## Background
Installers of aerial, satellite and camera cabling fit compression connectors on site, often on a ladder with one hand free. The connector is squeezed along its axis until its rear ring is forced into its sleeve and grips the cable. They need a pocket-size hand-lever compression tool for this. The maker's trade is small steel hand tools, and it has no dip-coating line.

## Goals
- Fit F connectors on RG59 and RG6 cable, with jackets from 6.1 mm to 7.6 mm (quad shield), and also 75 ohm BNC and RCA plugs. Whatever each type needs travels on the tool.
- Finish an F connector at 21 mm between the pressing faces. Makes differ, so the length can be set by 2.5 mm either way without tools, and the setting holds.
- Open by more than 12 mm beyond the finished length at every setting. An uncompressed RCA plug needs this to go in.
- Give 1.5 kN over the last millimetre for a hand force of 200 N or less.
- Work in one hand, open by itself on release, and stay shut when put away.

## Constraints
- Connectors: F nut 11.11 mm across flats with 3/8-32 thread and 1.02 mm conductor; BNC pin 1.35 mm; RCA pin 3.2 mm, 9 mm long; plug bodies up to 11 mm across.
- Put away, at any setting: within 210 × 85 × 35 mm.
- Mass: 350 g or less.
- Strength: no lasting set after a thrust of 3 kN, or after a full grip of 400 N on the closed, empty tool.
- Duty: up to 50 connectors a day, indoors and outdoors, in damp air.
- Volume: 30,000 a year.

# The design

## What the squeeze asks for
The working thrust is 1.5 kN and the proof thrust 3 kN, both along the cable. A 210 mm pouch leaves room for a handle with the middle of the hand about 125 mm from the pivot. I use that lever throughout. Positions along the tool run from the cable end.

## Force from a short handle
**1. A toggle drives the plunger.** A plain lever that moves the plunger 12.7 mm in a 33.5° swing has a mean arm of 12.7 / 0.585 rad = 21.7 mm. It would need 1,500 × 21.7 / 125 = 260 N. In the toggle, two 26 mm links join a crank pin on the handle to the plunger. One millimetre before closure, at the 21 mm F setting, the arm is down to 13.4 mm: 161 N before friction.

**2. The swing is 33.5°.** Open, the tool is about 114 mm across at the middle of the hand. A 50° swing would lower the force, but it would put the top of the grip 137 mm above the body's underside, too far for one hand.

**3. The handle stops before dead centre.** It shuts on the guide block with the links still 8° or more out of line with the crank pin and the pivot, so it cannot lock itself.

## Setting the length without losing the opening
**4. A screw in the handle moves the crank pin.** A threaded plunger nose would need fewer pieces. But the tips screw on there, so each change would disturb the setting, and an M4 thread with no shoulder seated would carry 3,000 / 8.78 = 342 MPa. Instead, the crank pin sits in a 5 mm rocker hinged in the handle, and an M6 screw backs the rocker. Ten turns move the closed gap by 8.9 mm. The open gap moves with it, so the stroke stays at 12.5 mm or more.

**5. A lock nut holds the screw.** It is run against the handle's heel by hand.

**6. Three tips give the coarse steps.** With the F tip the closed gap runs from 15.3 to 24.2 mm. The RCA tip is 3 mm shorter and the BNC tip 8.8 mm shorter. Two ride on M4 studs on the handle's back. The collars only serve the fingers and the thread, so they are 10 mm across; at 13 mm the three would weigh 12 g more. The F tip's 7 mm nose enters the nut, and its 2 mm bore clears the conductor.

## Carrying 3 kN past an open bay
**7. The body is a folded channel of 1.5 mm C45, hardened.** It is 19 mm wide, and its cheeks are scooped to 13 mm so that fingers reach the plug. The floor runs 10 mm out past the towers, or the outer finger would have no body to pull on. The thrust acts 15.4 mm above the centroid of that section (59 mm², 973 mm⁴), which gives 51 + 398 = about 450 MPa at 3 kN. Mild steel yields at 235 MPa and would bend.

Two windows in each cheek save 12 g. Only the fixed guide block lies behind them; higher up, the handle's edge could shear a fingertip. At the front window 65 mm² and 6,160 mm⁴ are left, with their centroid 10.4 mm below the thrust: 46 + 83 MPa at 3 kN. The strip above the window slopes and is 6.3 mm across at its narrowest. A 400 N pull of the hand adds at most 200 × 10.5 / 9.9 = 212 MPa there. That makes about 340 MPa, still below the scoop's 450.

**8. A separate end wall takes the thrust.** Folding a wall up from the floor would put the load on one bend. A 5 mm plate through windows in both front towers bears directly on their edges.

**9. The pivot is a 5 mm shoulder rivet.** At proof load it carries about 3.2 kN. Its 4 mm tail sees 1,600 / 12.6 = 127 MPa in shear. On the handle's two 1.2 mm walls the bearing pressure is 3,200 / 12 = 267 MPa, so these walls are case hardened.

## Holding the cable, freeing the finished plug
**10. Two sprung jaws back the connector's ring.** A fixed slot wide enough for 7.6 mm would let RG59 fall out. The jaws' lips stand 4.5 mm apart and spread to 8.3 mm. Below them is a 7.7 mm mouth. The jaws lie flat on the end wall, so the thrust goes through their thickness.

**11. A nylon cradle positions cable and plug.** Its bed has a radius of 5.7 mm, for plug bodies of 11 mm. The end wall passes through it and locks it in.

## Guiding, opening, putting away
**12. One glass-filled nylon block guides the plunger and stops the handle both ways.** From the plunger it takes side load and the return spring's push, not the thrust. A 400 N grip on the closed tool presses its lands with 400 × 125 / 39.5 = 1,266 N over 31 mm², or 41 MPa.

**13. A spring round the plunger opens the tool.** It has ten coils of 1.1 mm wire and a rate of 2.3 N/mm. It still pushes with 7 N when the tool is open at the longest setting.

**14. A 2 mm stainless wire loop keeps it shut.** It hooks into the towers and swings over the grip into a groove.

## Making 30,000 a year
- Body and handle: progressive dies. The body is hardened throughout; the handle's back stays soft for its studs.
- Links, jaws, rocker, end wall: blanked from C45 strip and hardened. The rocker and end wall are drilled in a jig, being 5 mm thick.
- Nut block: sawn from flat bar, drilled, tapped, hardened.
- Tips, plunger, lock nut: turned from free-cutting steel and nickel plated, with thread reliefs and broken edges.
- Adjusting screw, rivets, jaw pins: cold headed, which limits the volume of each head.
- Guide block, cradle: moulded in PA6-GF30, parted on the middle plane, with draft and slides.
- Grip: TPE moulded over the handle, as there is no dipping line.
- Springs and latch: coiled and formed from wire.
- Bought: 4 mm spring pins, M5 washers, M4 clinch studs, M3 side screws, one 2.9 mm tapping screw.

## Order of assembly
1. Put jaws and jaw spring in the cradle; lower it between the towers.
2. Slide the end wall through towers and cradle; press in the jaw pins; drive the side screws.
3. Fit studs, nut block, screw and lock nut to the handle.
4. Rivet the links to plunger and rocker. Slide on return spring and guide block, then the F tip, whose collar will not pass the bore.
5. Pin the rocker into the handle.
6. Lower this group into the body; add the washers and set the pivot rivet.
7. Pin the guide block and drive the floor screw.
8. Screw on the spare tips, spring in the latch, oil the pins, set the gap on a gauge.

## Check against the brief
The model that follows still lacks the overload guard called for below; it must be added before release.
| Target | Verdict |
|---|---|
| Jackets 6.1 to 7.6 mm | Met: lips 4.5 mm apart, opening to 8.3 mm; mouth 7.7 mm |
| F, BNC and RCA plugs | Tips carried; fit to be tested on plugs |
| 21 mm, ± 2.5 mm, without tools | Met: 15.3 to 24.2 mm |
| Setting holds | Lock nut fitted; to be tested |
| Opens more than 12 mm | Met: 12.5 mm at the least |
| 1.5 kN for 200 N | Not shown: the margin is little and rests on a guess. With the hand 115 mm from the pivot, the longest settings would need about 210 N with friction. At 125 mm they need 210 × 115 / 125 = 193 N, and about 4 N more for the return spring: 197 N. The 21 mm F setting needs about 189 N. To be measured, since the friction is a guess; if it comes out above 200 N, the toggle's arm near closure must shrink before release |
| One hand | To be tested with small hands: 114 mm across |
| Opens by itself | Met by calculation; to be tested, since the friction is a guess. Shut at the shortest setting, the spring pushes with 56 N on an arm of 3.8 mm. Friction, which raises the hand force from 161 to 184 N, eats 23 × 125 / 1,500 = 1.9 mm of that arm. The 56 × 1.9 = 106 N·mm left must lift a handle whose weight takes roughly 73 N·mm. A spring of 1 mm wire would push with 38 N and leave only 72 N·mm |
| Stays shut | Latch fitted; to be tested |
| 210 × 85 × 35 mm | Met: about 200 × 77 × 28 mm, with the screw backed out and the F tip stored on the handle |
| 350 g | Not shown: about 345 g without the overload guard, to be weighed. With whole cheeks and 13 mm collars it would be 345 + 12 + 12 = 369 g. The guard may add 5 g at most, or this is missed and other pieces must be lightened |
| 3 kN thrust | Not shown in full. Quenched and tempered C45 yields at 490 MPa or more, against 450 MPa at the scoop and about 340 MPa at the cheeks' light windows. The towers, cut through for the end wall, and the guide block under the plunger's side load have still to be worked out before release, and strengthened if they would take a set. To be tested on the BNC tip, whose thin end face sees 3,000 / 9.8 = 306 MPa |
| 400 N, closed and empty | Not shown: 41 MPa is only the pressure on the nylon's lands. The deck under them, cored below, must be worked out for damp PA6-GF30, and thickened if it would take a set |
| 50 a day, damp air | To be tested; blackened steel needs oil |

Weak spots, of which I accept all but the second:
- The long stroke costs force ratio; an RCA plug needs that stroke. The 200 N target stays open all the same.
- Nothing limits the thrust on a mis-set tool. At the shortest setting a full grip on a plug that does not collapse could reach an estimated 10.3 kN. That is about 1,550 MPa at the scoop, and the body would take a set or even break in the hand. Before release, the drive must get an overload guard that gives way above 3 kN and well before the body does. Its place in the drive, the load at which it gives way and its mass have still to be worked out; until then this need is missed.
- The rod's bore is only 4 mm long. With 0.2 mm of play there and at the plunger's head, the F tip's nose can stand about 0.3 mm off the axis at the 21 mm setting, and 0.4 mm at the shortest.

design.py (build123d, millimetres) builds the pieces and their assembly, and ends with product, the parts list, where each made piece names the folder of its shop programs. Its other words: bodies: what moves as one, the first standing still; joins: how the copies of a body hold; joints: a tree, each at 0 in the pose drawn; after: joints that move first; holds_by: the pair that keeps a setting, or hand, or load; stops: copies that meet at the end of a range; loops: pins that close a linkage; followers: pushed along until they touch; springs: their two ends; order: each copy with the way it comes from, and how far; show: about six seconds of the product at work; stands: false if it is held, hung or bolted down; comes_out: pulls right out; yearly: how many are made in a year; spec: the ratings, loads, sizes and flows of such a product.

FILE: design.py
"""Hand-lever compression tool for coaxial connectors. The cable end is at x = 0, the pivot end toward +x."""
from math import asin, cos, degrees, radians, sin, sqrt, tan

from build123d import *


# Body. Outlines are rows of (along, up, corner radius).
BODY_T, BODY_W, BODY_BEND = 1.5, 19, 2.5
FLOOR_FRONT, FLOOR_REAR = -10, 135.5  # the outer finger pulls on the front end; the bends end square
BAY = BODY_W / 2 - BODY_T  # half the inside width
FOOT = BODY_BEND + BODY_T  # where the cheeks leave the bends
CHEEK = [(FLOOR_FRONT, FOOT, 0), (0, 7, 5), (0, 18, 12), (6, 32.5, 4), (19.5, 32.5, 4), (32, 13, 17), (59, 13, 45), (101, 41.5, 80),
         (126, 52, 22), (160, 43.5, 12), (160, 25, 14), (146, 8.5, 22), (FLOOR_REAR, FOOT, 0)]
LIGHT_WINDOWS = [[(77, 7, 3), (77, 17, 3), (87, 24.5, 4), (98, 23, 3), (98, 7, 3)],
                 [(110, 7, 3), (110, 15, 3), (128, 20, 3), (128, 7, 3)]]  # they save weight where only the fixed guide block lies behind
AXIS_Z = 20  # cable and plunger
PIVOT = Vector(153, 0, 28.5)
PIVOT_D, PIVOT_HOLE, PIVOT_HEAD_D, RIVET_HEAD_H = 5, 5.2, 7.5, 1.2
RIVET_TAIL_D, RIVET_TAIL_HOLE, RIVET_SET_D, RIVET_SET_H = 4, 4.1, 5.5, 0.8  # set against its shoulder, a rivet leaves its joint free
PIN_D, PIN_HOLE, SPRING_PIN_L, ROCKER_PIN_L = 4, 4.2, 20, 15
SPRING_PIN_WALL = 0.8  # ISO 8752: 4.4 across when free, it springs into a punched and hardened hole
GUIDE_PIN = Vector(104, 0, 11.5)
OIL_SLOT, OIL_SLOT_L, OIL_SLOT_W, OIL_SLOT_TILT = (107.5, 26.5), 7.5, 1.8, -15

# Guide block. The handle shuts flat on its sides, and opens against its tail.
GUIDE_FRONT, GUIDE_ROOF, GUIDE_W, GUIDE_TOP, RIDGE_R = 68, 82.5, 15.8, 26, 8
GUIDE_HOOD, HOOD_D, GUIDE_SEAT, GUIDE_TROUGH, GUIDE_LAND, GUIDE_REAR = 76.5, 13.5, 80.5, 97, 120, 129.5
GUIDE_DECK, GUIDE_SIDE, GUIDE_TAIL, GUIDE_WALL, GUIDE_BOSS_D, GUIDE_RIB = 12.5, 22.3, 20, 2.5, 8.5, 114
GUIDE_BORE, TRACK_D, TROUGH_W, TROUGH_Z = 7.2, 10.2, 11, 15.3
FLOOR_SCREW_X, FLOOR_SCREW_D, FLOOR_SCREW_L, FLOOR_SCREW_HEAD = 72, 2.9, 9.5, 5.5  # holds the block's nose down
FLOOR_HOLE, PILOT_D, PILOT_L = 3.5, 2.4, 9
DRAFT, CORE_R = 1, 0.7

# Handle, lying level, about the pivot
OPEN, SHUT = 31.5, -2
SWING = OPEN - SHUT
HANDLE_T, HANDLE_W, HANDLE_BEND = 1.2, 13.6, 1
BACK_Z, BACK_FRONT, BACK_REAR, HEEL_X = 21.5, -160, -1.5, 7.5
WALL_TOP = BACK_Z - HANDLE_T - HANDLE_BEND
HANDLE_AT = Location(PIVOT, (0, OPEN, 0))
BELLY_X, LOBE_Z = 105.5, 12  # on the body: the belly's corner when shut; the lobe's foot when open
NOOK_X = PIVOT.X + (GUIDE_REAR - PIVOT.X + (PIVOT.Z - GUIDE_SIDE) * sin(radians(SWING))) / cos(radians(SWING))


def on_handle(angle, x, z):
    """The point of the handle that lies at x, z of the body when it stands at that angle."""
    point = (Vector(x, 0, z) - PIVOT).rotate(Axis.Y, -angle)
    return point.X, point.Z


WALL = [(BACK_REAR, WALL_TOP, 0), (HEEL_X, WALL_TOP, 8), (HEEL_X, -3, 6), (*on_handle(OPEN, GUIDE_REAR + 10, LOBE_Z), 8),
        (*on_handle(OPEN, GUIDE_REAR, LOBE_Z), 1), (*on_handle(SHUT, NOOK_X, GUIDE_SIDE), 2.5), (*on_handle(SHUT, BELLY_X, GUIDE_SIDE), 8),
        (-80, 5, 150), (-112, 9.8, 300), (BACK_FRONT, 12.2, 6), (BACK_FRONT, WALL_TOP, 0)]
HOLE_FIRST, HOLE_PITCH, HOLE_D = -15.5, 10.7, 3
PLAIN_HOLES = [HOLE_FIRST - k * HOLE_PITCH for k in (0, 2)]
TIP_HOLES = [HOLE_FIRST - k * HOLE_PITCH for k in (1, 3)]
KEY_HOLES = [-75, -100, -125]  # the grip flows through them
HARD_TOP = 15  # the walls are case hardened for the pivot; the back stays soft for its studs

GRIP_TOP, GRIP_W, GRIP_FRONT, GRIP_REAR, GRIP_R, GRIP_NOSE_R, GRIP_LINING = 23.3, 17.4, -165, -58, 5.5, 6.5, 1.2
GRIP_EDGE = [(GRIP_REAR, GRIP_TOP, 0), (GRIP_REAR, WALL_TOP, 0), (-78, 3.5, 1), (-112, 8.5, 300), (GRIP_FRONT, 11, 9), (GRIP_FRONT, GRIP_TOP, 0)]
GROOVE_X, GROOVE_DEPTH = -141, 0.8  # seat of the latch

# Toggle and length adjustment. The rocker hangs in the handle, carries the crank pin and leans on the screw.
# Backing the screw out swings that pin rearward and up, so that the whole stroke moves back and keeps its length
CRANK, HINGE = Vector(-26, 0, -1.5), Vector(-11, 0, -17.5)
SCREW_Z, SCREW_D, SCREW_PITCH, SCREW_TIP_X, ADJUST = 7, 6, 1, -21, 10
NUT_X, NUT_T, NUT_H, NUT_L, NUT_R, NUT_PLAY = -7.5, 6, 10, 15.4, 1, 0.2
ROCKER_T, NOSE_Z, NOSE_R = 5, 5.5, 3.5
ROCKER = [(SCREW_TIP_X, NOSE_Z + NOSE_R, NOSE_R), (-27.5, NOSE_Z + NOSE_R, 3), (-32.5, -2, 5), (-11.2, -24, 4.5), (-4.5, -17.7, 4.5), (SCREW_TIP_X, 1, 4)]
LINK_L, LINK_T, EYE_R, SIDE_PLAY = 26, 1.5, 4.5, 0.1
LINK_PIN_D, LINK_PIN_HOLE, LINK_HEAD_D = 5, 5.1, 6.5
LINK_EYES = {-1: LINK_PIN_HOLE, 1: RIVET_TAIL_HOLE}  # by end
LINK_Y = (ROCKER_T + LINK_T) / 2 + SIDE_PLAY
CRANK_PIN, ROCKER_PIN = ((HANDLE_AT * Pos(at)).position for at in (CRANK, HINGE))
LINK_SLOPE = degrees(asin((CRANK_PIN.Z - AXIS_Z) / LINK_L))


def wrist_x(angle):
    crank = PIVOT + CRANK.rotate(Axis.Y, angle)
    return crank.X - sqrt(LINK_L**2 - (crank.Z - AXIS_Z) ** 2)


WRIST_PIN, STROKE = Vector(wrist_x(OPEN), 0, AXIS_Z), wrist_x(OPEN) - wrist_x(SHUT)

# Shoulder rivets: shank, head, half the grip, and the sheet that the tail is set in
PIVOT_RIVET = (PIVOT_D, PIVOT_HEAD_D, BODY_W / 2, BODY_T)
LINK_PIN = (LINK_PIN_D, LINK_HEAD_D, LINK_Y + LINK_T / 2, LINK_T)

# Adjusting screw and lock nut
LOCK_D, LOCK_T, HUB_D, HUB_L, LOCK_GAP = 17, 4, 10, 5, 0.5
KNURL_TEETH, KNURL_DEPTH = 48, 0.3
FLANGE_D, FLANGE_T, STUB_D, STUB_L = 16.5, 3, 7, 5.5
FLANGE_X = HEEL_X + LOCK_T + HUB_L + LOCK_GAP
SHANK_L = FLANGE_X - SCREW_TIP_X
SHANK_D, RUN_OUT = SCREW_D - 0.65 * SCREW_PITCH, 1.5  # blank of the rolled thread
RECESS_D, RECESS_L = 6.5, 2  # in the lock nut's hub, clear of the thread's run-out

# Plunger, from its cross pin forward
ROD_D, ROD_END, HEAD_D, HEAD_FROM, HEAD_TO = 7, 47.5, 10, 5, 6

# Tips: steps of (diameter, length) from the shoulder, and the bore
STUD_D, STUD_PITCH, STUD_L, STUD_RELIEF_D, STUD_RELIEF_L = 4, 0.7, 5.5, 3, 1.1
TIP_TAP, TIP_DRILL = 6.6, 8
TIPS = {"F": ([(10, 10.5), (7, 14)], 2),  # enters the 3/8-32 nut of an F plug, clears the 1.02 conductor
        "BNC": ([(10, 8), (15.5, 1.2), (5.5, 6.5)], 2.8),  # enters a 75 ohm BNC plug, clears its 1.35 pin
        "RCA": ([(10, 9), (7.5, 12.5)], 4)}  # takes the 3.2 pin of an RCA plug, at a slant too; also presses long F plugs
BREAK, FLARE = 0.3, 30  # the bores' mouths lead the pin in

# Cable end, across (y) and up (z). The plug's ring bears on the jaws, these on the end wall, and that on the towers.
WALL_X, WALL_LOW, WALL_HIGH = 10.5, 8, 26.5
WALL_T, WALL_L = 5, 18.6  # takes the side screws in its edges, and ends short of their heads
WALL_FRONT, WALL_BACK = WALL_X - WALL_T / 2, WALL_X + WALL_T / 2
NOTCH_W, NOTCH_LEAD = 8.6, 2  # the jaws and the cradle keep the cable off it
SLOT_X, SLOT_W, SLOT_LOW, SLOT_HIGH, WINDOW_R = 12.7, 2.3, 22, 30, 0.5  # the jaws swing into the towers
WINDOW = [(WALL_FRONT, WALL_LOW - WINDOW_R, WINDOW_R), (WALL_X, WALL_LOW, 3), (WALL_BACK + 2 * SIDE_PLAY, WALL_LOW - WINDOW_R, WINDOW_R),
          (WALL_BACK + 2 * SIDE_PLAY, SLOT_LOW, WINDOW_R), (SLOT_X + SLOT_W, SLOT_LOW, WINDOW_R), (SLOT_X + SLOT_W, SLOT_HIGH, WINDOW_R),
          (SLOT_X, SLOT_HIGH, WINDOW_R), (SLOT_X, WALL_HIGH + SIDE_PLAY, WINDOW_R), (WALL_X, WALL_HIGH + SIDE_PLAY, 3),
          (WALL_FRONT, WALL_HIGH + SIDE_PLAY + WINDOW_R, WINDOW_R)]  # its crowned ends set the wall's height
SIDE_SCREW_D, SIDE_SCREW_L, SIDE_SCREW_Z = 3, 5, 18
JAW_PIN_Y, JAW_PIN_Z, JAW_PIN_D, JAW_PIN_L, JAW_PIN_HEAD_D, JAW_PIN_HEAD_H = 4.2, 12.3, 3, 9.5, 4.6, 1.2
JAW_PIN_KNURL = 4
JAW_T, JAW_HOLE, JAW_TOP, JAW_SIDE, JAW_SWING = 1.5, 3.1, 27.5, 7.8, 9.7
JAW_MOUTH, JAW_LIP = 7.7, (1.9, 23.4)  # passes quad-shield RG6 (7.6); the lips stand 4.5 apart and hold RG59 (6.1) in
JAW_X = WALL_BACK + JAW_T / 2
JAW_SEAT_Y, JAW_SPRING_Z, PEG_W, PEG_L = 4.5, 5.8, 2.4, 1.5
PEG = [(JAW_SEAT_Y, PEG_W / 2, 0.2), (JAW_SEAT_Y - PEG_L, PEG_W / 2, 0.8), (JAW_SEAT_Y - PEG_L, -PEG_W / 2, 0.8), (JAW_SEAT_Y, -PEG_W / 2, 0.2)]
# Shut, the jaws butt under the cable and their heels centre them between the towers
JAW = [(JAW_SEAT_Y, 3.9, 0.3), (BAY, 4.5, 1.5), (JAW_SIDE, JAW_PIN_Z, 8), (6.2, 23, 1.5), (JAW_SIDE, 24.5, 1.2), (JAW_SIDE, JAW_TOP, 1.5),
       (5, JAW_TOP, 2), (*JAW_LIP, 0.8), (JAW_MOUTH / 2, 22, 3), (JAW_MOUTH / 2, AXIS_Z - JAW_MOUTH / 2, 3.3), (0, AXIS_Z - JAW_MOUTH / 2, 0.5),
       (0, JAW_PIN_Z, 4), (1.2, 8.9, 1.5), (JAW_SEAT_Y, 8.9, 0.8), *[(y, JAW_SPRING_Z + z, r) for y, z, r in PEG]]

# Cradle: it stands between the towers, round the end wall and the jaws
CRADLE_W, CRADLE_FRONT, CRADLE_REAR, CRADLE_HIGH, CRADLE_TOP = 15.9, 5.8, 21.5, 29, 16.5
CRADLE_R, CABLE_WAY, WAY_LEAD = 5.7, 7.9, 7  # takes a plug body up to 11.4
CRADLE_LOW, CRADLE_FLOOR, CRADLE_CORE, JAW_PLAY = 1.7, 3.4, 19, 0.2
CRADLE = [(CRADLE_FRONT, CRADLE_LOW, 0.5), (CRADLE_REAR, CRADLE_LOW, 0.5), (CRADLE_REAR, CRADLE_TOP, 0.5),
          (WALL_BACK + JAW_T + JAW_PLAY, CRADLE_TOP, 0.3), (WALL_BACK + JAW_T + JAW_PLAY, WALL_LOW + JAW_PLAY, 0.5),
          (CRADLE_CORE, WALL_LOW + JAW_PLAY, CORE_R), (CRADLE_CORE, CRADLE_FLOOR, CORE_R), (WALL_FRONT, CRADLE_FLOOR, CORE_R),
          (WALL_FRONT, WALL_HIGH + 0.6, 0.5), (SLOT_X, WALL_HIGH + 0.6, 0.3), (SLOT_X, CRADLE_HIGH, 0.8), (CRADLE_FRONT, CRADLE_HIGH, 2.5)]

# Springs: wire, outside diameter, active coils, free and fitted length
RETURN_SPRING = (1.1, 9.8, 10, 40, WRIST_PIN.X - HEAD_TO - GUIDE_SEAT)
JAW_SPRING = (0.5, 4, 8, 12, 2 * JAW_SEAT_Y)

# Latch
LATCH_AT = Vector(4.3, 0, 13)
WIRE_D, LATCH_HOLE, LATCH_L, LATCH_W, LATCH_R, HOOK_R, HOOK_END = 2, 2.2, 48.5, 25.5, 9, 4, 4.5
LATCH_DROOP = 11.5
LATCH_PINCH = 2.5  # degrees: the legs spring inward, so that the hooks stay in and the loop stays where it is put
CHEEK_HOLES = [(ROCKER_PIN, PIN_HOLE), (GUIDE_PIN, PIN_D), (LATCH_AT, LATCH_HOLE)]  # through the first, the rocker's pin is driven out
RIVET_HOLES = {-1: PIVOT_HOLE, 1: RIVET_TAIL_HOLE}  # by side


def outline(rows):
    """A face through corners (x, y, radius)."""
    with BuildSketch() as sketch:
        Polygon(*[row[:2] for row in rows], align=None)
        for x, y, radius in rows:
            if radius:
                fillet(sketch.vertices().sort_by_distance((x, y, 0))[0], radius)
    return sketch.sketch


def trough(width, thickness, bend):
    """The web and both bends of a channel, its outer face on y = 0."""
    with BuildSketch() as sketch:
        for inset, mode in ((0, Mode.ADD), (thickness, Mode.SUBTRACT)):
            with Locations((0, inset)):
                RectangleRounded(width - 2 * inset, width, bend + thickness - inset, align=(Align.CENTER, Align.MIN), mode=mode)
        split(bisect_by=Plane.XZ.offset(-bend - thickness))
    return sketch.sketch


def turned(profile):
    """A solid about z through the corners (diameter, z)."""
    with BuildPart() as part:
        with BuildSketch(Plane.XZ):
            Polygon(*[(d / 2, z) for d, z in profile], align=None)
        revolve(axis=Axis.Z)
    return part.part


def stepped(steps):
    """Corners (diameter, z) of steps (diameter, length) that rise from z = 0, their outer edges broken."""
    corners, z = [], 0
    sizes = [0, *(d for d, _ in steps), 0]
    for below, (d, length), above in zip(sizes, steps, sizes[2:]):
        corners += [(d - 2 * BREAK, z), (d, z + BREAK)] if below < d else [(d, z)]
        z += length
        corners += [(d, z - BREAK), (d - 2 * BREAK, z)] if above < d else [(d, z)]
    return corners


def stud(d, pitch, length, relief_d, relief_l):
    """Corners (diameter, z) of a threaded shank below z = 0, from its tip to its relief."""
    lead = 0.7 * pitch
    return [(d - 2 * lead, -length), (d, lead - length), (d, -relief_l), (relief_d, -relief_l), (relief_d, 0)]


def make_body():
    with BuildPart() as body:
        with BuildSketch(Plane.YZ.offset(FLOOR_FRONT)):
            add(trough(BODY_W, BODY_T, BODY_BEND))
        extrude(amount=FLOOR_REAR - FLOOR_FRONT)
        with BuildSketch(Plane.XZ.offset(BAY)):
            add(outline(CHEEK))
            for at, d in CHEEK_HOLES:
                with Locations((at.X, at.Z)):
                    Circle(d / 2, mode=Mode.SUBTRACT)
            for window in (WINDOW, *LIGHT_WINDOWS):
                add(outline(window), mode=Mode.SUBTRACT)
            with Locations(OIL_SLOT):
                SlotOverall(OIL_SLOT_L, OIL_SLOT_W, OIL_SLOT_TILT, mode=Mode.SUBTRACT)
        mirror(extrude(amount=BODY_T, dir=(0, -1, 0)), Plane.XZ)
        for side, d in RIVET_HOLES.items():
            with Locations(PIVOT + (0, side * BAY, 0)):
                Cylinder(d / 2, BAY, rotation=(90, 0, 0), mode=Mode.SUBTRACT)
        with Locations(Location((FLOOR_SCREW_X, 0, 0), (180, 0, 0))):
            CounterSinkHole(FLOOR_HOLE / 2, FLOOR_SCREW_HEAD / 2, BODY_T, counter_sink_angle=90)
    return body.part


def make_handle():
    with BuildPart() as handle:
        with BuildSketch(Plane((BACK_FRONT, 0, BACK_Z), x_dir=(0, -1, 0), z_dir=(1, 0, 0))):
            add(trough(HANDLE_W, HANDLE_T, HANDLE_BEND))
        extrude(amount=BACK_REAR - BACK_FRONT, dir=(1, 0, 0))
        with BuildSketch(Plane.XZ.offset(HANDLE_W / 2 - HANDLE_T)):
            add(outline(WALL))
            Circle(PIVOT_HOLE / 2, mode=Mode.SUBTRACT)
            with Locations((HINGE.X, HINGE.Z)):
                Circle(PIN_D / 2, mode=Mode.SUBTRACT)
            with Locations((NUT_X, SCREW_Z)):
                RectangleRounded(NUT_T + NUT_PLAY, NUT_H + NUT_PLAY, NUT_R, mode=Mode.SUBTRACT)
        mirror(extrude(amount=HANDLE_T, dir=(0, -1, 0)), Plane.XZ)
        with Locations(*[(x, 0, BACK_Z) for x in TIP_HOLES]):
            Hole(STUD_D / 2, BACK_Z / 2)
        with Locations(*[(x, 0, BACK_Z) for x in PLAIN_HOLES + KEY_HOLES]):
            Hole(HOLE_D / 2, BACK_Z / 2)
    return handle.part


def grip_room():
    """The hollow under the grip, inside its lining."""
    roof = BACK_Z - HANDLE_T - GRIP_LINING
    with BuildPart() as room:
        with BuildSketch():
            with Locations((BACK_FRONT + GRIP_LINING, 0)):
                RectangleRounded(-BACK_FRONT, HANDLE_W - 2 * HANDLE_T - 2 * GRIP_LINING + 0.6, 3, align=(Align.MIN, Align.CENTER))
        extrude(amount=roof, taper=DRAFT)
        fillet(room.edges().group_by(Axis.Z)[-1], 1)
    return room.part


def make_grip():
    with BuildPart() as grip:
        with BuildSketch():
            with Locations((GRIP_FRONT, 0)):
                RectangleRounded(-GRIP_FRONT, GRIP_W, GRIP_NOSE_R, align=(Align.MIN, Align.CENTER))
        extrude(amount=GRIP_TOP, taper=DRAFT)
        fillet(grip.edges().group_by(Axis.Z)[-1], GRIP_R)
        with BuildSketch(Plane.XZ):
            add(outline(GRIP_EDGE))
        extrude(amount=GRIP_W, both=True, mode=Mode.INTERSECT)
        with Locations((GROOVE_X, 0, GRIP_TOP + WIRE_D / 2 - GROOVE_DEPTH)):
            Cylinder(WIRE_D / 2, GRIP_W, rotation=(90, 0, 0), mode=Mode.SUBTRACT)
        add([grip_room(), make_handle()], mode=Mode.SUBTRACT)
    return grip.part


def make_nut_block():
    with BuildPart() as block:
        with BuildSketch(Plane.XZ):
            RectangleRounded(NUT_H, NUT_T, NUT_R)
        extrude(amount=NUT_L / 2, both=True)
        Hole(SCREW_D / 2)
    return block.part


def make_rocker():
    with BuildPart() as rocker:
        with BuildSketch():
            add(outline(ROCKER))
            for at, d in ((CRANK, LINK_PIN_HOLE), (HINGE, PIN_HOLE)):
                with Locations((at.X, at.Z)):
                    Circle(d / 2, mode=Mode.SUBTRACT)
        extrude(amount=ROCKER_T / 2, both=True)
    return rocker.part


def make_link():
    """One eye runs on a pin's shank; in the other, the second pin's tail is set."""
    with BuildPart() as link:
        with BuildSketch():
            SlotCenterToCenter(LINK_L, 2 * EYE_R)
            for side, d in LINK_EYES.items():
                with Locations((side * LINK_L / 2, 0)):
                    Circle(d / 2, mode=Mode.SUBTRACT)
        extrude(amount=LINK_T / 2, both=True)
    return link.part


def plunger_profile():
    rod = [(d, z - EYE_R) for d, z in stepped([(HEAD_D, EYE_R + HEAD_TO), (ROD_D, ROD_END - HEAD_TO)])[2:]]
    nose = [(d, ROD_END - z) for d, z in reversed(stud(STUD_D, STUD_PITCH, STUD_L, STUD_RELIEF_D, STUD_RELIEF_L))]
    return [(0, -EYE_R), (HEAD_D, -EYE_R), *rod, *nose, (0, ROD_END + STUD_L)]


def make_plunger():
    with BuildPart() as plunger:
        add(turned(plunger_profile()))
        with Locations(*[(0, side * (ROCKER_T + HEAD_D) / 2, HEAD_FROM) for side in (-1, 1)]):
            Box(HEAD_D, HEAD_D, 2 * HEAD_D, align=(Align.CENTER, Align.CENTER, Align.MAX), mode=Mode.SUBTRACT)
        Cylinder(LINK_PIN_HOLE / 2, HEAD_D, rotation=(90, 0, 0), mode=Mode.SUBTRACT)
    return plunger.part

def guide_mouth(beyond=0):
    """The hood that the tips' collars draw back into, and the rod's bore."""
    depth, seat = GUIDE_HOOD - GUIDE_FRONT, GUIDE_SEAT - GUIDE_FRONT
    rim = HOOD_D + (depth + beyond) * tan(radians(DRAFT))
    profile = [(0, -beyond), (rim, -beyond), (HOOD_D, depth), (GUIDE_BORE, depth), (GUIDE_BORE, seat), (0, seat)]
    return Location((GUIDE_FRONT, 0, AXIS_Z), (0, 90, 0)) * turned(profile)


def guide_room(beyond=0):
    """The track of spring and plunger head, and the open trough of the links."""
    with BuildPart() as room:
        with BuildSketch(Plane.YZ.offset(GUIDE_SEAT)):
            with Locations((0, AXIS_Z)):
                Circle(TRACK_D / 2)
        extrude(amount=GUIDE_REAR - GUIDE_SEAT + 1 + beyond)
        with BuildSketch(Plane.YZ.offset(GUIDE_TROUGH)):
            with Locations((0, TROUGH_Z)):
                Rectangle(TROUGH_W, TROUGH_W, align=(Align.CENTER, Align.MIN))
        extrude(amount=GUIDE_REAR - GUIDE_TROUGH + 1 + beyond, taper=-DRAFT / 2)
    return room.part


def guide_pilot(beyond=0):
    return Pos(FLOOR_SCREW_X, 0, BODY_T) * turned([(0, -beyond), (PILOT_D, -beyond), (PILOT_D, PILOT_L), (0, PILOT_L)])

def make_guide():
    corner = (Align.MIN, Align.MIN)
    with BuildPart() as guide:
        with BuildSketch(Plane.YZ.offset(GUIDE_FRONT)):
            for half, low, high in ((BAY - BODY_BEND, BODY_T, GUIDE_DECK), (GUIDE_W / 2, GUIDE_DECK, GUIDE_TOP)):
                with Locations((0, low)):
                    Rectangle(half, high - low, align=corner)
            with Locations((0, AXIS_Z)):
                Circle(RIDGE_R)
            Rectangle(GUIDE_W / 2, AXIS_Z + RIDGE_R, align=corner, mode=Mode.INTERSECT)
        extrude(amount=GUIDE_REAR - GUIDE_FRONT)
        with Locations((GUIDE_ROOF, 0, GUIDE_SIDE), (GUIDE_LAND, 0, GUIDE_TAIL)):
            Box(GUIDE_REAR, GUIDE_W, GUIDE_TOP, align=Align.MIN, mode=Mode.SUBTRACT)
        draft(guide.faces().sort_by(Axis.Z)[0], Plane.ZX, DRAFT)
        along_pull = [f for f in guide.faces().filter_by(GeomType.PLANE).sort_by(Axis.Z)[1:] if abs(f.normal_at().Y) < 0.5]
        draft(along_pull, Plane.ZX.offset(HANDLE_W / 2 - HANDLE_T), DRAFT)
        with BuildSketch(Plane.XZ.offset(-GUIDE_WALL / 2)):
            for front, rear in ((GUIDE_HOOD, GUIDE_RIB), (GUIDE_RIB + GUIDE_WALL, GUIDE_REAR - GUIDE_WALL)):
                with Locations((front, BODY_T + GUIDE_WALL)):
                    RectangleRounded(rear - front, GUIDE_DECK - BREAK - BODY_T - GUIDE_WALL, 1, align=corner)
        extrude(amount=-BAY, taper=-DRAFT, mode=Mode.SUBTRACT)  # coring
        fillet(guide.faces().filter_by(Plane.XZ).group_by(Axis.Y)[1].edges(), CORE_R)
        with BuildSketch(Plane.XZ):
            with Locations((GUIDE_PIN.X, GUIDE_PIN.Z)):
                Circle(GUIDE_BOSS_D / 2)
        extrude(amount=-GUIDE_W / 2, taper=DRAFT)
        mirror(about=Plane.XZ)
        add([guide_mouth(1), guide_room(), guide_pilot()], mode=Mode.SUBTRACT)
        with Locations(GUIDE_PIN):
            Cylinder(PIN_D / 2, BODY_W, rotation=(90, 0, 0), mode=Mode.SUBTRACT)
    return guide.part


def tip_profile(kind):
    steps, bore = TIPS[kind]
    outside, core = stepped(steps), STUD_D - STUD_PITCH
    nose = outside[-1][1]
    inside = [(bore + 2 * BREAK, nose), (bore, nose - BREAK / tan(radians(FLARE))), (bore, TIP_DRILL + 0.3 * abs(core - bore)), (core, TIP_DRILL)]
    return [(STUD_D, 0), *outside, *inside, (core, TIP_TAP), (STUD_D, TIP_TAP)]


def make_f_tip():
    return turned(tip_profile("F"))


def make_bnc_tip():
    return turned(tip_profile("BNC"))


def make_rca_tip():
    return turned(tip_profile("RCA"))


def make_adjusting_screw():
    point = [(0, -SHANK_L), (SCREW_D - SCREW_PITCH, -SHANK_L)]
    shank = [(SCREW_D, SCREW_PITCH / 2 - SHANK_L), (SCREW_D, -RUN_OUT), (SHANK_D, -RUN_OUT), (SHANK_D, 0)]
    return turned([*point, *shank, *stepped([(FLANGE_D, FLANGE_T), (STUB_D, STUB_L)]), (0, FLANGE_T + STUB_L)])


def make_lock_nut():
    top = LOCK_T + HUB_L
    recess = [(RECESS_D, top), (RECESS_D, top - RECESS_L), (SCREW_D, top - RECESS_L - 0.3 * (RECESS_D - SCREW_D))]
    with BuildPart() as nut:
        add(turned([(SCREW_D, 0), *stepped([(LOCK_D, LOCK_T), (HUB_D, HUB_L)]), *recess]))
        with BuildSketch():
            with PolarLocations(LOCK_D / 2, KNURL_TEETH):
                RegularPolygon(KNURL_DEPTH, 4)
        extrude(amount=LOCK_T, mode=Mode.SUBTRACT)
    return nut.part


def end_wall_outline():
    half = [(WALL_L / 2, WALL_LOW, 0.5), (WALL_L / 2, WALL_HIGH, 0.5), (NOTCH_W / 2 + NOTCH_LEAD, WALL_HIGH, 2.5),
            (NOTCH_W / 2, WALL_HIGH - NOTCH_LEAD, 2.5), (NOTCH_W / 2, AXIS_Z - NOTCH_W / 2, NOTCH_W / 2 - 0.1)]
    return half + [(-y, z, r) for y, z, r in reversed(half)]


def make_end_wall():
    with BuildPart() as wall:
        with BuildSketch():
            add(outline(end_wall_outline()))
            with Locations((-JAW_PIN_Y, JAW_PIN_Z), (JAW_PIN_Y, JAW_PIN_Z)):
                Circle(JAW_PIN_D / 2, mode=Mode.SUBTRACT)
        extrude(amount=WALL_T / 2, both=True)
        with Locations((0, SIDE_SCREW_Z)):
            Cylinder(SIDE_SCREW_D / 2, WALL_L, rotation=(0, 90, 0), mode=Mode.SUBTRACT)
    return wall.part


def make_jaw():
    with BuildPart() as jaw:
        with BuildSketch():
            add(outline(JAW))
            with Locations((JAW_PIN_Y, JAW_PIN_Z)):
                Circle(JAW_HOLE / 2, mode=Mode.SUBTRACT)
        extrude(amount=JAW_T / 2, both=True)
    return jaw.part


def cradle_ways(beyond=0):
    """The cable's way through the cradle's front, and the plug's bed behind the jaws."""
    rise = CRADLE_HIGH - AXIS_Z + 1 + beyond
    with BuildPart() as ways:
        for width, start, end in ((CABLE_WAY, CRADLE_FRONT - 1, JAW_X), (2 * CRADLE_R, JAW_X, CRADLE_REAR + 1)):
            with BuildSketch(Plane.YZ.offset(start)):
                with Locations((0, AXIS_Z)):
                    Circle(width / 2)
                    Trapezoid(width + 2 * rise * tan(radians(WAY_LEAD)), rise, 90 + WAY_LEAD, align=(Align.CENTER, Align.MIN))
            extrude(amount=end - start)
    return ways.part


def cradle_holes(beyond=0):
    """For the heads and the ends of the jaw pins."""
    head, front, end = JAW_PIN_HEAD_D + 2 * JAW_PLAY, CRADLE_FRONT - 1 - beyond, WALL_FRONT + JAW_PIN_L + 1
    core = turned([(0, front), (head, front), (head, WALL_X), (JAW_HOLE, WALL_X), (JAW_HOLE, end), (0, end)])
    return [Location((0, y, JAW_PIN_Z), (0, 90, 0)) * core for y in (-JAW_PIN_Y, JAW_PIN_Y)]


def make_cradle():
    with BuildPart() as cradle:
        with BuildSketch(Plane.XZ):
            add(outline(CRADLE))
        mirror(extrude(amount=CRADLE_W / 2, taper=DRAFT / 2), Plane.XZ)
        with BuildSketch(Plane.YZ):
            with Locations((0, CRADLE_LOW)):
                RectangleRounded(CRADLE_W, CRADLE_HIGH - CRADLE_LOW, BODY_BEND, align=(Align.CENTER, Align.MIN))
        extrude(amount=CRADLE_REAR, mode=Mode.INTERSECT)
        add([cradle_ways(), *cradle_holes()], mode=Mode.SUBTRACT)
    return cradle.part


def jaw_pin_profile():
    """Its head seats on the end wall, in which the knurl bites; the plain end carries the jaw."""
    plain, knurl = JAW_PIN_D - 0.05, JAW_PIN_D + 0.1
    return [(0, -JAW_PIN_L), (plain - 0.8, -JAW_PIN_L), (plain, 1 - JAW_PIN_L), (plain, -JAW_PIN_KNURL - BREAK), (knurl, -JAW_PIN_KNURL),
            (knurl, 0), (JAW_PIN_HEAD_D, 0), (JAW_PIN_HEAD_D, JAW_PIN_HEAD_H - BREAK), (JAW_PIN_HEAD_D - 2 * BREAK, JAW_PIN_HEAD_H), (0, JAW_PIN_HEAD_H)]


def make_jaw_pin():
    return turned(jaw_pin_profile())


def shoulder_rivet(d, head_d, seat, sheet):
    spun = [(0, -seat - RIVET_SET_H), (RIVET_SET_D, -seat - RIVET_SET_H), (RIVET_SET_D, -seat)]
    head = [(head_d, seat), (head_d, seat + RIVET_HEAD_H), (0, seat + RIVET_HEAD_H)]
    with BuildPart() as rivet:
        add(turned([*spun, (RIVET_TAIL_D, -seat), (RIVET_TAIL_D, sheet - seat), (d, sheet - seat), (d, seat), *head]))
        rims = rivet.edges().filter_by(GeomType.CIRCLE).sort_by(Axis.Z)
        fillet([rims[0], rims[-1]], RIVET_HEAD_H / 2)
    return rivet.part


def make_pivot_rivet():
    return shoulder_rivet(*PIVOT_RIVET)


def make_link_pin():
    return shoulder_rivet(*LINK_PIN)


def make_latch():
    half = [(0, HOOK_END), (0, LATCH_W / 2), (-LATCH_L, LATCH_W / 2)]
    with BuildPart() as latch:
        with BuildLine() as path:
            FilletPolyline(*half, *[(x, -y) for x, y in reversed(half)], radius=(HOOK_R, LATCH_R, LATCH_R, HOOK_R))
        with BuildSketch(Plane.XZ.offset(-HOOK_END)):
            Circle(WIRE_D / 2)
        sweep(path=path.line)
    return latch.part


def tube(outside, inside, length):
    return turned([(inside, 0), (outside, 0), (outside, length), (inside, length)])


def make_return_spring():
    wire, outside, *_, fitted = RETURN_SPRING
    return tube(outside, outside - 2 * wire, fitted)


def make_jaw_spring():
    wire, outside, *_, fitted = JAW_SPRING
    return tube(outside, outside - 2 * wire, fitted)


def spring_pin(length):
    return Pos(0, 0, -length / 2) * tube(PIN_D, PIN_D - 2 * SPRING_PIN_WALL, length)


def make_side_screw():
    with BuildPart() as screw:  # DIN 921 M3
        add(turned([(0, -SIDE_SCREW_L), (2.3, -SIDE_SCREW_L), (SIDE_SCREW_D, 0.35 - SIDE_SCREW_L), (SIDE_SCREW_D, 0), (8, 0), (8, 1.8), (0, 1.8)]))
        fillet(screw.edges().filter_by(GeomType.CIRCLE).sort_by(Axis.Z)[-1], 0.6)
        with Locations((0, 0, 1.8)):
            Box(8, 0.8, 1.8, mode=Mode.SUBTRACT)
    return screw.part


def make_floor_screw():
    cone = (FLOOR_SCREW_HEAD - FLOOR_SCREW_D) / 2
    with BuildPart() as screw:  # ISO 7050 ST2.9
        add(turned([(0, -FLOOR_SCREW_L), (0.6, -FLOOR_SCREW_L), (FLOOR_SCREW_D, 2.3 - FLOOR_SCREW_L), (FLOOR_SCREW_D, -cone), (FLOOR_SCREW_HEAD, 0), (0, 0)]))
        for turn in (0, 90):
            Box(3, 0.6, 2, rotation=(0, 0, turn), mode=Mode.SUBTRACT)
    return screw.part


if __name__ == "__main__":
    ACROSS, FORWARD, REARWARD = Rot(90, 0, 0), Rot(0, -90, 0), Rot(0, 90, 0)  # z toward -y, -x and +x
    SIDES = (Rot(90, 0, 0), Rot(-90, 0, 0))
    UPRIGHT = Location(Plane.YZ)
    link, link_pin, jaw, jaw_pin, side_screw = make_link(), make_link_pin(), make_jaw(), make_jaw_pin(), make_side_screw()
    pivot_washer = tube(10, 5.3, 1)
    clinch_stud = turned([(0, 0), (STUD_D, 0), (STUD_D, 6), (0, 6)])
    link_at = Location((CRANK_PIN + WRIST_PIN) / 2, (0, -LINK_SLOPE, 0))
    assembly = Compound(children=[
        Location() * make_body(),  # Body-1
        HANDLE_AT * make_handle(),  # Handle-1
        HANDLE_AT * make_grip(),  # Grip-1
        Pos(PIVOT) * ACROSS * make_pivot_rivet(),  # Pivot rivet-1
        *[Pos(PIVOT) * side * Pos(0, 0, HANDLE_W / 2 + SIDE_PLAY) * pivot_washer for side in SIDES],  # Pivot washer
        HANDLE_AT * Pos(NUT_X, 0, SCREW_Z) * REARWARD * make_nut_block(),  # Nut block-1
        HANDLE_AT * Pos(FLANGE_X, 0, SCREW_Z) * REARWARD * make_adjusting_screw(),  # Adjusting screw-1
        HANDLE_AT * Pos(HEEL_X, 0, SCREW_Z) * REARWARD * make_lock_nut(),  # Lock nut-1
        HANDLE_AT * ACROSS * make_rocker(),  # Rocker-1
        Pos(ROCKER_PIN) * ACROSS * spring_pin(ROCKER_PIN_L),  # Rocker pin-1
        *[link_at * Rot(0, 0, turn) * Pos(0, -LINK_Y, 0) * ACROSS * link for turn in (0, 180)],  # Link
        *[Pos(at) * side * link_pin for at, side in zip((WRIST_PIN, CRANK_PIN), SIDES)],  # Link pin
        Pos(WRIST_PIN) * FORWARD * make_plunger(),  # Plunger-1
        Pos(GUIDE_SEAT, 0, AXIS_Z) * REARWARD * make_return_spring(),  # Return spring-1
        Location() * make_guide(),  # Guide block-1
        Pos(GUIDE_PIN) * ACROSS * spring_pin(SPRING_PIN_L),  # Spring pin-1
        Location((FLOOR_SCREW_X, 0, 0), (180, 0, 0)) * make_floor_screw(),  # Floor screw-1
        Pos(WRIST_PIN) * FORWARD * Pos(0, 0, ROD_END) * make_f_tip(),  # F tip-1
        *[HANDLE_AT * Pos(x, 0, BACK_Z - HANDLE_T) * clinch_stud for x in TIP_HOLES],  # Stud
        HANDLE_AT * Pos(TIP_HOLES[0], 0, BACK_Z) * make_rca_tip(),  # RCA tip-1
        HANDLE_AT * Pos(TIP_HOLES[1], 0, BACK_Z) * make_bnc_tip(),  # BNC tip-1
        Pos(WALL_X, 0, 0) * UPRIGHT * make_end_wall(),  # End wall-1
        Location() * make_cradle(),  # Cradle-1
        *[Pos(JAW_X, 0, 0) * Rot(0, 0, turn) * UPRIGHT * jaw for turn in (180, 0)],  # Jaw
        *[Pos(WALL_FRONT, y, JAW_PIN_Z) * FORWARD * jaw_pin for y in (-JAW_PIN_Y, JAW_PIN_Y)],  # Jaw pin
        Pos(JAW_X, JAW_SEAT_Y, JAW_SPRING_Z) * ACROSS * make_jaw_spring(),  # Jaw spring-1
        *[Pos(WALL_X, 0, SIDE_SCREW_Z) * side * Pos(0, 0, BODY_W / 2) * side_screw for side in SIDES],  # Side screw
        Location(LATCH_AT, (0, -LATCH_DROOP, 0)) * make_latch(),  # Latch-1
    ])


def made(folder, material, finish, **more):
    return {"folder": folder, "material": material, "finish": finish, **more}


def thread(male, d, pitch, start, end):
    return {"male": male, "d": d, "pitch": pitch, "from": start, "to": end}


BLACK, NICKEL, BLUE, FREE_CUT = "blackened steel", "nickel", "#1c559c plastic", "free-cutting steel 11SMnPb30"
BOLT_STEEL = "bolt steel 23MnB4"
TIP_THREAD = [thread(False, STUD_D, STUD_PITCH, [0, 0, 0], [0, 0, TIP_TAP])]
ALONG_HANDLE = Vector(-1, 0, 0).rotate(Axis.Y, OPEN)
OFF_BACK = Vector(0, 0, 1).rotate(Axis.Y, OPEN)
SCREW_AT = (HANDLE_AT * Pos(HEEL_X, 0, SCREW_Z)).position
THRUST, PROOF, FULL_GRIP = 1500, 3000, 400  # newtons
TURNS, ROCKER_SWING = 360 * ADJUST / SCREW_PITCH, 23.9
UNSCREWED = 360 * (NUT_X + NUT_T / 2 + SCREW_PITCH - SCREW_TIP_X) / SCREW_PITCH  # past its last setting, the rocker rests on the nut block
LATCH_SWING, LATCH_ON, LATCHED = [-151.5, 175], 112.7, 28  # it swings from the body's underside round to the tip

product = {
    "name": "Compression tool for coaxial connectors",
    "yearly": 30000,
    "stands": False,  # it is worked in one hand
    "pieces": {
        "Body": made("body", "steel C45", BLACK),
        "Handle": made("handle", "mild steel S235", BLACK),
        "Grip": made("grip", "TPE", "#2b3562 plastic"),
        "Pivot rivet": made("pivot_rivet", BOLT_STEEL, BLACK, set=True),
        "Nut block": made("nut_block", "steel C45", BLACK, threads=[
            thread(False, SCREW_D, SCREW_PITCH, [0, 0, -NUT_T / 2], [0, 0, NUT_T / 2])]),
        "Adjusting screw": made("adjusting_screw", BOLT_STEEL, NICKEL, threads=[
            thread(True, SCREW_D, SCREW_PITCH, [0, 0, -SHANK_L], [0, 0, -RUN_OUT])]),
        "Lock nut": made("lock_nut", FREE_CUT, NICKEL, threads=[
            thread(False, SCREW_D, SCREW_PITCH, [0, 0, 0], [0, 0, LOCK_T + HUB_L - RECESS_L])]),
        "Rocker": made("rocker", "steel C45", BLACK),
        "Link": made("link", "steel C45", BLACK),
        "Link pin": made("link_pin", BOLT_STEEL, BLACK, set=True),
        "Plunger": made("plunger", FREE_CUT, NICKEL, threads=[
            thread(True, STUD_D, STUD_PITCH, [0, 0, ROD_END + STUD_RELIEF_L], [0, 0, ROD_END + STUD_L])]),
        "Return spring": made("return_spring", "spring steel", "steel"),
        "Guide block": made("guide", "PA6-GF30", BLUE),
        "F tip": made("f_tip", FREE_CUT, NICKEL, threads=TIP_THREAD),
        "BNC tip": made("bnc_tip", FREE_CUT, NICKEL, threads=TIP_THREAD),
        "RCA tip": made("rca_tip", FREE_CUT, NICKEL, threads=TIP_THREAD),
        "End wall": made("end_wall", "steel C45", BLACK),
        "Cradle": made("cradle", "PA6-GF30", BLUE),
        "Jaw": made("jaw", "steel C45", NICKEL),
        "Jaw pin": made("jaw_pin", "cold-heading steel C10C", BLACK),
        "Jaw spring": made("jaw_spring", "spring steel", "steel"),
        "Latch": made("latch", "stainless spring steel 301", "stainless steel", flexible=True),
        "Spring pin": {"bought": "spring pin ISO 8752 4x20", "material": "spring steel", "finish": BLACK, "grams": 1.2},
        "Rocker pin": {"bought": "spring pin DIN 1481 4x15", "material": "spring steel", "finish": BLACK, "grams": 0.9},
        "Stud": {"bought": "STUD M4x6"},
        "Pivot washer": {"bought": "ISO7089 M5", "finish": BLACK},
        "Side screw": {"bought": "large pan head screw DIN 921 M3x5", "material": "steel", "finish": NICKEL, "grams": 0.9,  # with a locking patch
                       "threads": [thread(True, SIDE_SCREW_D, 0.5, [0, 0, 0], [0, 0, -SIDE_SCREW_L])]},
        "Floor screw": {"bought": "countersunk tapping screw ISO 7050 2.9x9.5", "material": "steel", "finish": BLACK, "grams": 0.4,
                        "threads": [thread(True, FLOOR_SCREW_D, -1.1, [0, 0, -BODY_T], [0, 0, -FLOOR_SCREW_L])]},
    },
    "bodies": {
        "frame": ["Body-1"],
        "handle": ["Handle-1", "Grip-1", "Nut block-1", "Rocker pin-1", "Stud-1", "Stud-2", "RCA tip-1", "BNC tip-1"],
        "screw": ["Adjusting screw-1"],
        "lock nut": ["Lock nut-1"],
        "rocker": ["Rocker-1"],
        "links": ["Link-1", "Link-2", "Link pin-1", "Link pin-2"],
        "plunger": ["Plunger-1", "F tip-1", "Return spring-1"],
        "near jaw": ["Jaw-1"],
        "far jaw": ["Jaw-2"],
        "latch": ["Latch-1"],
    },
    "joins": [
        ["Grip-1", "Handle-1", "overmould"], ["Pivot rivet-1", "Body-1", "stake"],
        ["Link pin-1", "Link-2", "stake"], ["Link pin-2", "Link-1", "stake"],
        ["Rocker pin-1", "Handle-1", "press"], ["Spring pin-1", "Body-1", "press"], ["Spring pin-1", "Guide block-1", "press"],
        *[[f"Stud-{k}", "Handle-1", "press"] for k in (1, 2)],
        *[[f"Jaw pin-{k}", "End wall-1", "press"] for k in (1, 2)],
    ],

    "joints": [
        {"name": "press", "type": "hinge", "on": "frame", "moves": "handle", "at": PIVOT, "axis": [0, -1, 0], "range": [0, SWING],
         "holds_by": ["Latch-1", "Grip-1"]},  # when it is put away
        {"name": "crank", "type": "hinge", "on": "handle", "moves": "rocker", "at": ROCKER_PIN, "axis": [0, 1, 0], "range": [0, ROCKER_SWING]},
        {"name": "adjust", "type": "screw", "on": "handle", "moves": "screw", "at": SCREW_AT, "axis": -ALONG_HANDLE, "pitch": SCREW_PITCH,
         "range": [0, UNSCREWED], "after": {"lock": 90}, "comes_out": True, "holds_by": ["Lock nut-1", "Handle-1"]},
        {"name": "lock", "type": "screw", "on": "screw", "moves": "lock nut", "at": SCREW_AT, "axis": -ALONG_HANDLE,
         "pitch": SCREW_PITCH, "range": [-TURNS, 360 * LOCK_GAP / SCREW_PITCH], "after": {"adjust": TURNS}},
        {"name": "toggle", "type": "hinge", "on": "rocker", "moves": "links", "at": CRANK_PIN, "axis": [0, 1, 0]},
        {"name": "ram", "type": "slide", "on": "frame", "moves": "plunger", "at": WRIST_PIN, "axis": [-1, 0, 0]},
        *[{"name": name, "type": "hinge", "on": "frame", "moves": name, "at": [JAW_X, side * JAW_PIN_Y, JAW_PIN_Z],
           "axis": [-side, 0, 0], "range": [0, JAW_SWING]} for name, side in (("near jaw", -1), ("far jaw", 1))],
        {"name": "latch", "type": "hinge", "on": "frame", "moves": "latch", "at": LATCH_AT, "axis": [0, 1, 0],
         "range": LATCH_SWING, "holds_by": "hand"},
    ],
    "stops": [
        *[{"joint": "press", "at": at, "between": ["Handle-1", "Guide block-1"]} for at in (0, SWING)],
        {"joint": "latch", "at": LATCH_SWING[0], "between": ["Latch-1", "Body-1"]},
        {"joint": "crank", "at": ROCKER_SWING, "between": ["Rocker-1", "Nut block-1"]},
        *[{"joint": name, "at": at, "between": [jaw, "Body-1"]}
          for name, jaw in (("near jaw", "Jaw-1"), ("far jaw", "Jaw-2")) for at in (0, JAW_SWING)],
    ],
    "loops": [{"between": ["links", "plunger"], "at": WRIST_PIN, "axis": [0, 1, 0]}],
    "followers": [{"joint": "crank", "between": ["Rocker-1", "Adjusting screw-1"], "toward": 1}],  # by the return spring, through the links
    "springs": [
        {"copy": "Return spring-1", "from": ["frame", [GUIDE_SEAT, 0, AXIS_Z]], "to": ["plunger", [WRIST_PIN.X - HEAD_TO, 0, AXIS_Z]]},
        {"copy": "Jaw spring-1", "from": ["far jaw", [JAW_X, JAW_SEAT_Y, JAW_SPRING_Z]], "to": ["near jaw", [JAW_X, -JAW_SEAT_Y, JAW_SPRING_Z]]},
    ],
    "spec": {
        "work": [{"drive": "press", "by": "hand", "out": "ram", "travel": round(STROKE, 1), "newtons": THRUST}],  # over the last millimetre
        "loads": [{"on": "End wall-1", "newtons": PROOF, "way": [-1, 0, 0], "at": [WALL_BACK, 0, AXIS_Z]},
                  {"joint": "press", "newtons": FULL_GRIP}],
    },
    "order": [
        {"put": ["Body-1"]},
        {"group": "jaws", "steps": [
            {"put": ["Cradle-1"]},
            {"put": ["Jaw-1"], "from": [0, -1, 0], "travel": 10},
            {"put": ["Jaw spring-1"], "from": [0, 1, 0], "travel": 15},
            {"put": ["Jaw-2"], "from": [0, 1, 0], "travel": 10}]},
        {"put": ["@jaws"], "from": [0, 0, 1], "travel": 35},
        {"put": ["End wall-1"], "from": [0, -1, 0], "travel": 25},
        {"put": ["Jaw pin-1", "Jaw pin-2"], "from": [-1, 0, 0], "travel": 20},
        {"put": ["Side screw-1"], "from": [0, -1, 0], "travel": 10},
        {"put": ["Side screw-2"], "from": [0, 1, 0], "travel": 10},
        {"group": "lever", "steps": [
            {"put": ["Handle-1"]},
            {"put": ["Grip-1"], "from": ALONG_HANDLE, "travel": 110},  # moulded where it sits
            {"put": ["Stud-1", "Stud-2"], "from": -OFF_BACK, "travel": 35},
            {"put": ["Nut block-1"], "from": [0, -1, 0], "travel": 20},
            {"group": "adjuster", "steps": [
                {"put": ["Adjusting screw-1"]},
                {"put": ["Lock nut-1"], "from": ALONG_HANDLE, "travel": 45}]},
            {"put": ["@adjuster"], "from": -ALONG_HANDLE, "travel": 40}]},
        {"group": "drive", "steps": [
            {"put": ["Link-1"]},
            {"put": ["Plunger-1", "Rocker-1"], "from": [0, 1, 0], "travel": 15},
            {"put": ["Link-2"], "from": [0, 1, 0], "travel": 10},
            {"put": ["Link pin-1"], "from": [0, -1, 0], "travel": 15},
            {"put": ["Link pin-2"], "from": [0, 1, 0], "travel": 15},
            {"put": ["Return spring-1"], "from": [-1, 0, 0], "travel": 50},
            {"put": ["Guide block-1"], "from": [-1, 0, 0], "travel": 70},
            {"put": ["F tip-1"], "from": [-1, 0, 0], "travel": 10},
            {"put": ["@lever"], "from": OFF_BACK, "travel": 45},
            {"put": ["Rocker pin-1"], "from": [0, -1, 0], "travel": 20}]},
        {"put": ["@drive"], "from": [0, 0, 1], "travel": 60},
        {"put": ["Pivot washer-1", "Pivot washer-2"], "from": [1, 0, -2], "travel": 20},
        {"put": ["Pivot rivet-1"], "from": [0, -1, 0], "travel": 30},
        {"put": ["Spring pin-1"], "from": [0, -1, 0], "travel": 25},
        {"put": ["Floor screw-1"], "from": [0, 0, -1], "travel": 15},
        {"put": ["RCA tip-1", "BNC tip-1"], "from": OFF_BACK, "travel": 10},
        {"put": ["Latch-1"], "from": [-1, 0, 0], "travel": 15},  # spread over the towers and let go into its holes
    ],
    "show": [
        {"move": {"near jaw": JAW_SWING, "far jaw": JAW_SWING}, "seconds": 0.4},
        {"move": {"near jaw": 0, "far jaw": 0}, "seconds": 0.3},
        {"move": {"press": SWING}, "seconds": 1.3},
        {"move": {"press": 0}, "seconds": 0.9},
        {"move": {"press": SWING}, "seconds": 1.1},
        {"move": {"latch": LATCH_ON}, "seconds": 1.2},
        {"move": {"press": LATCHED}, "seconds": 0.6},
    ],
}
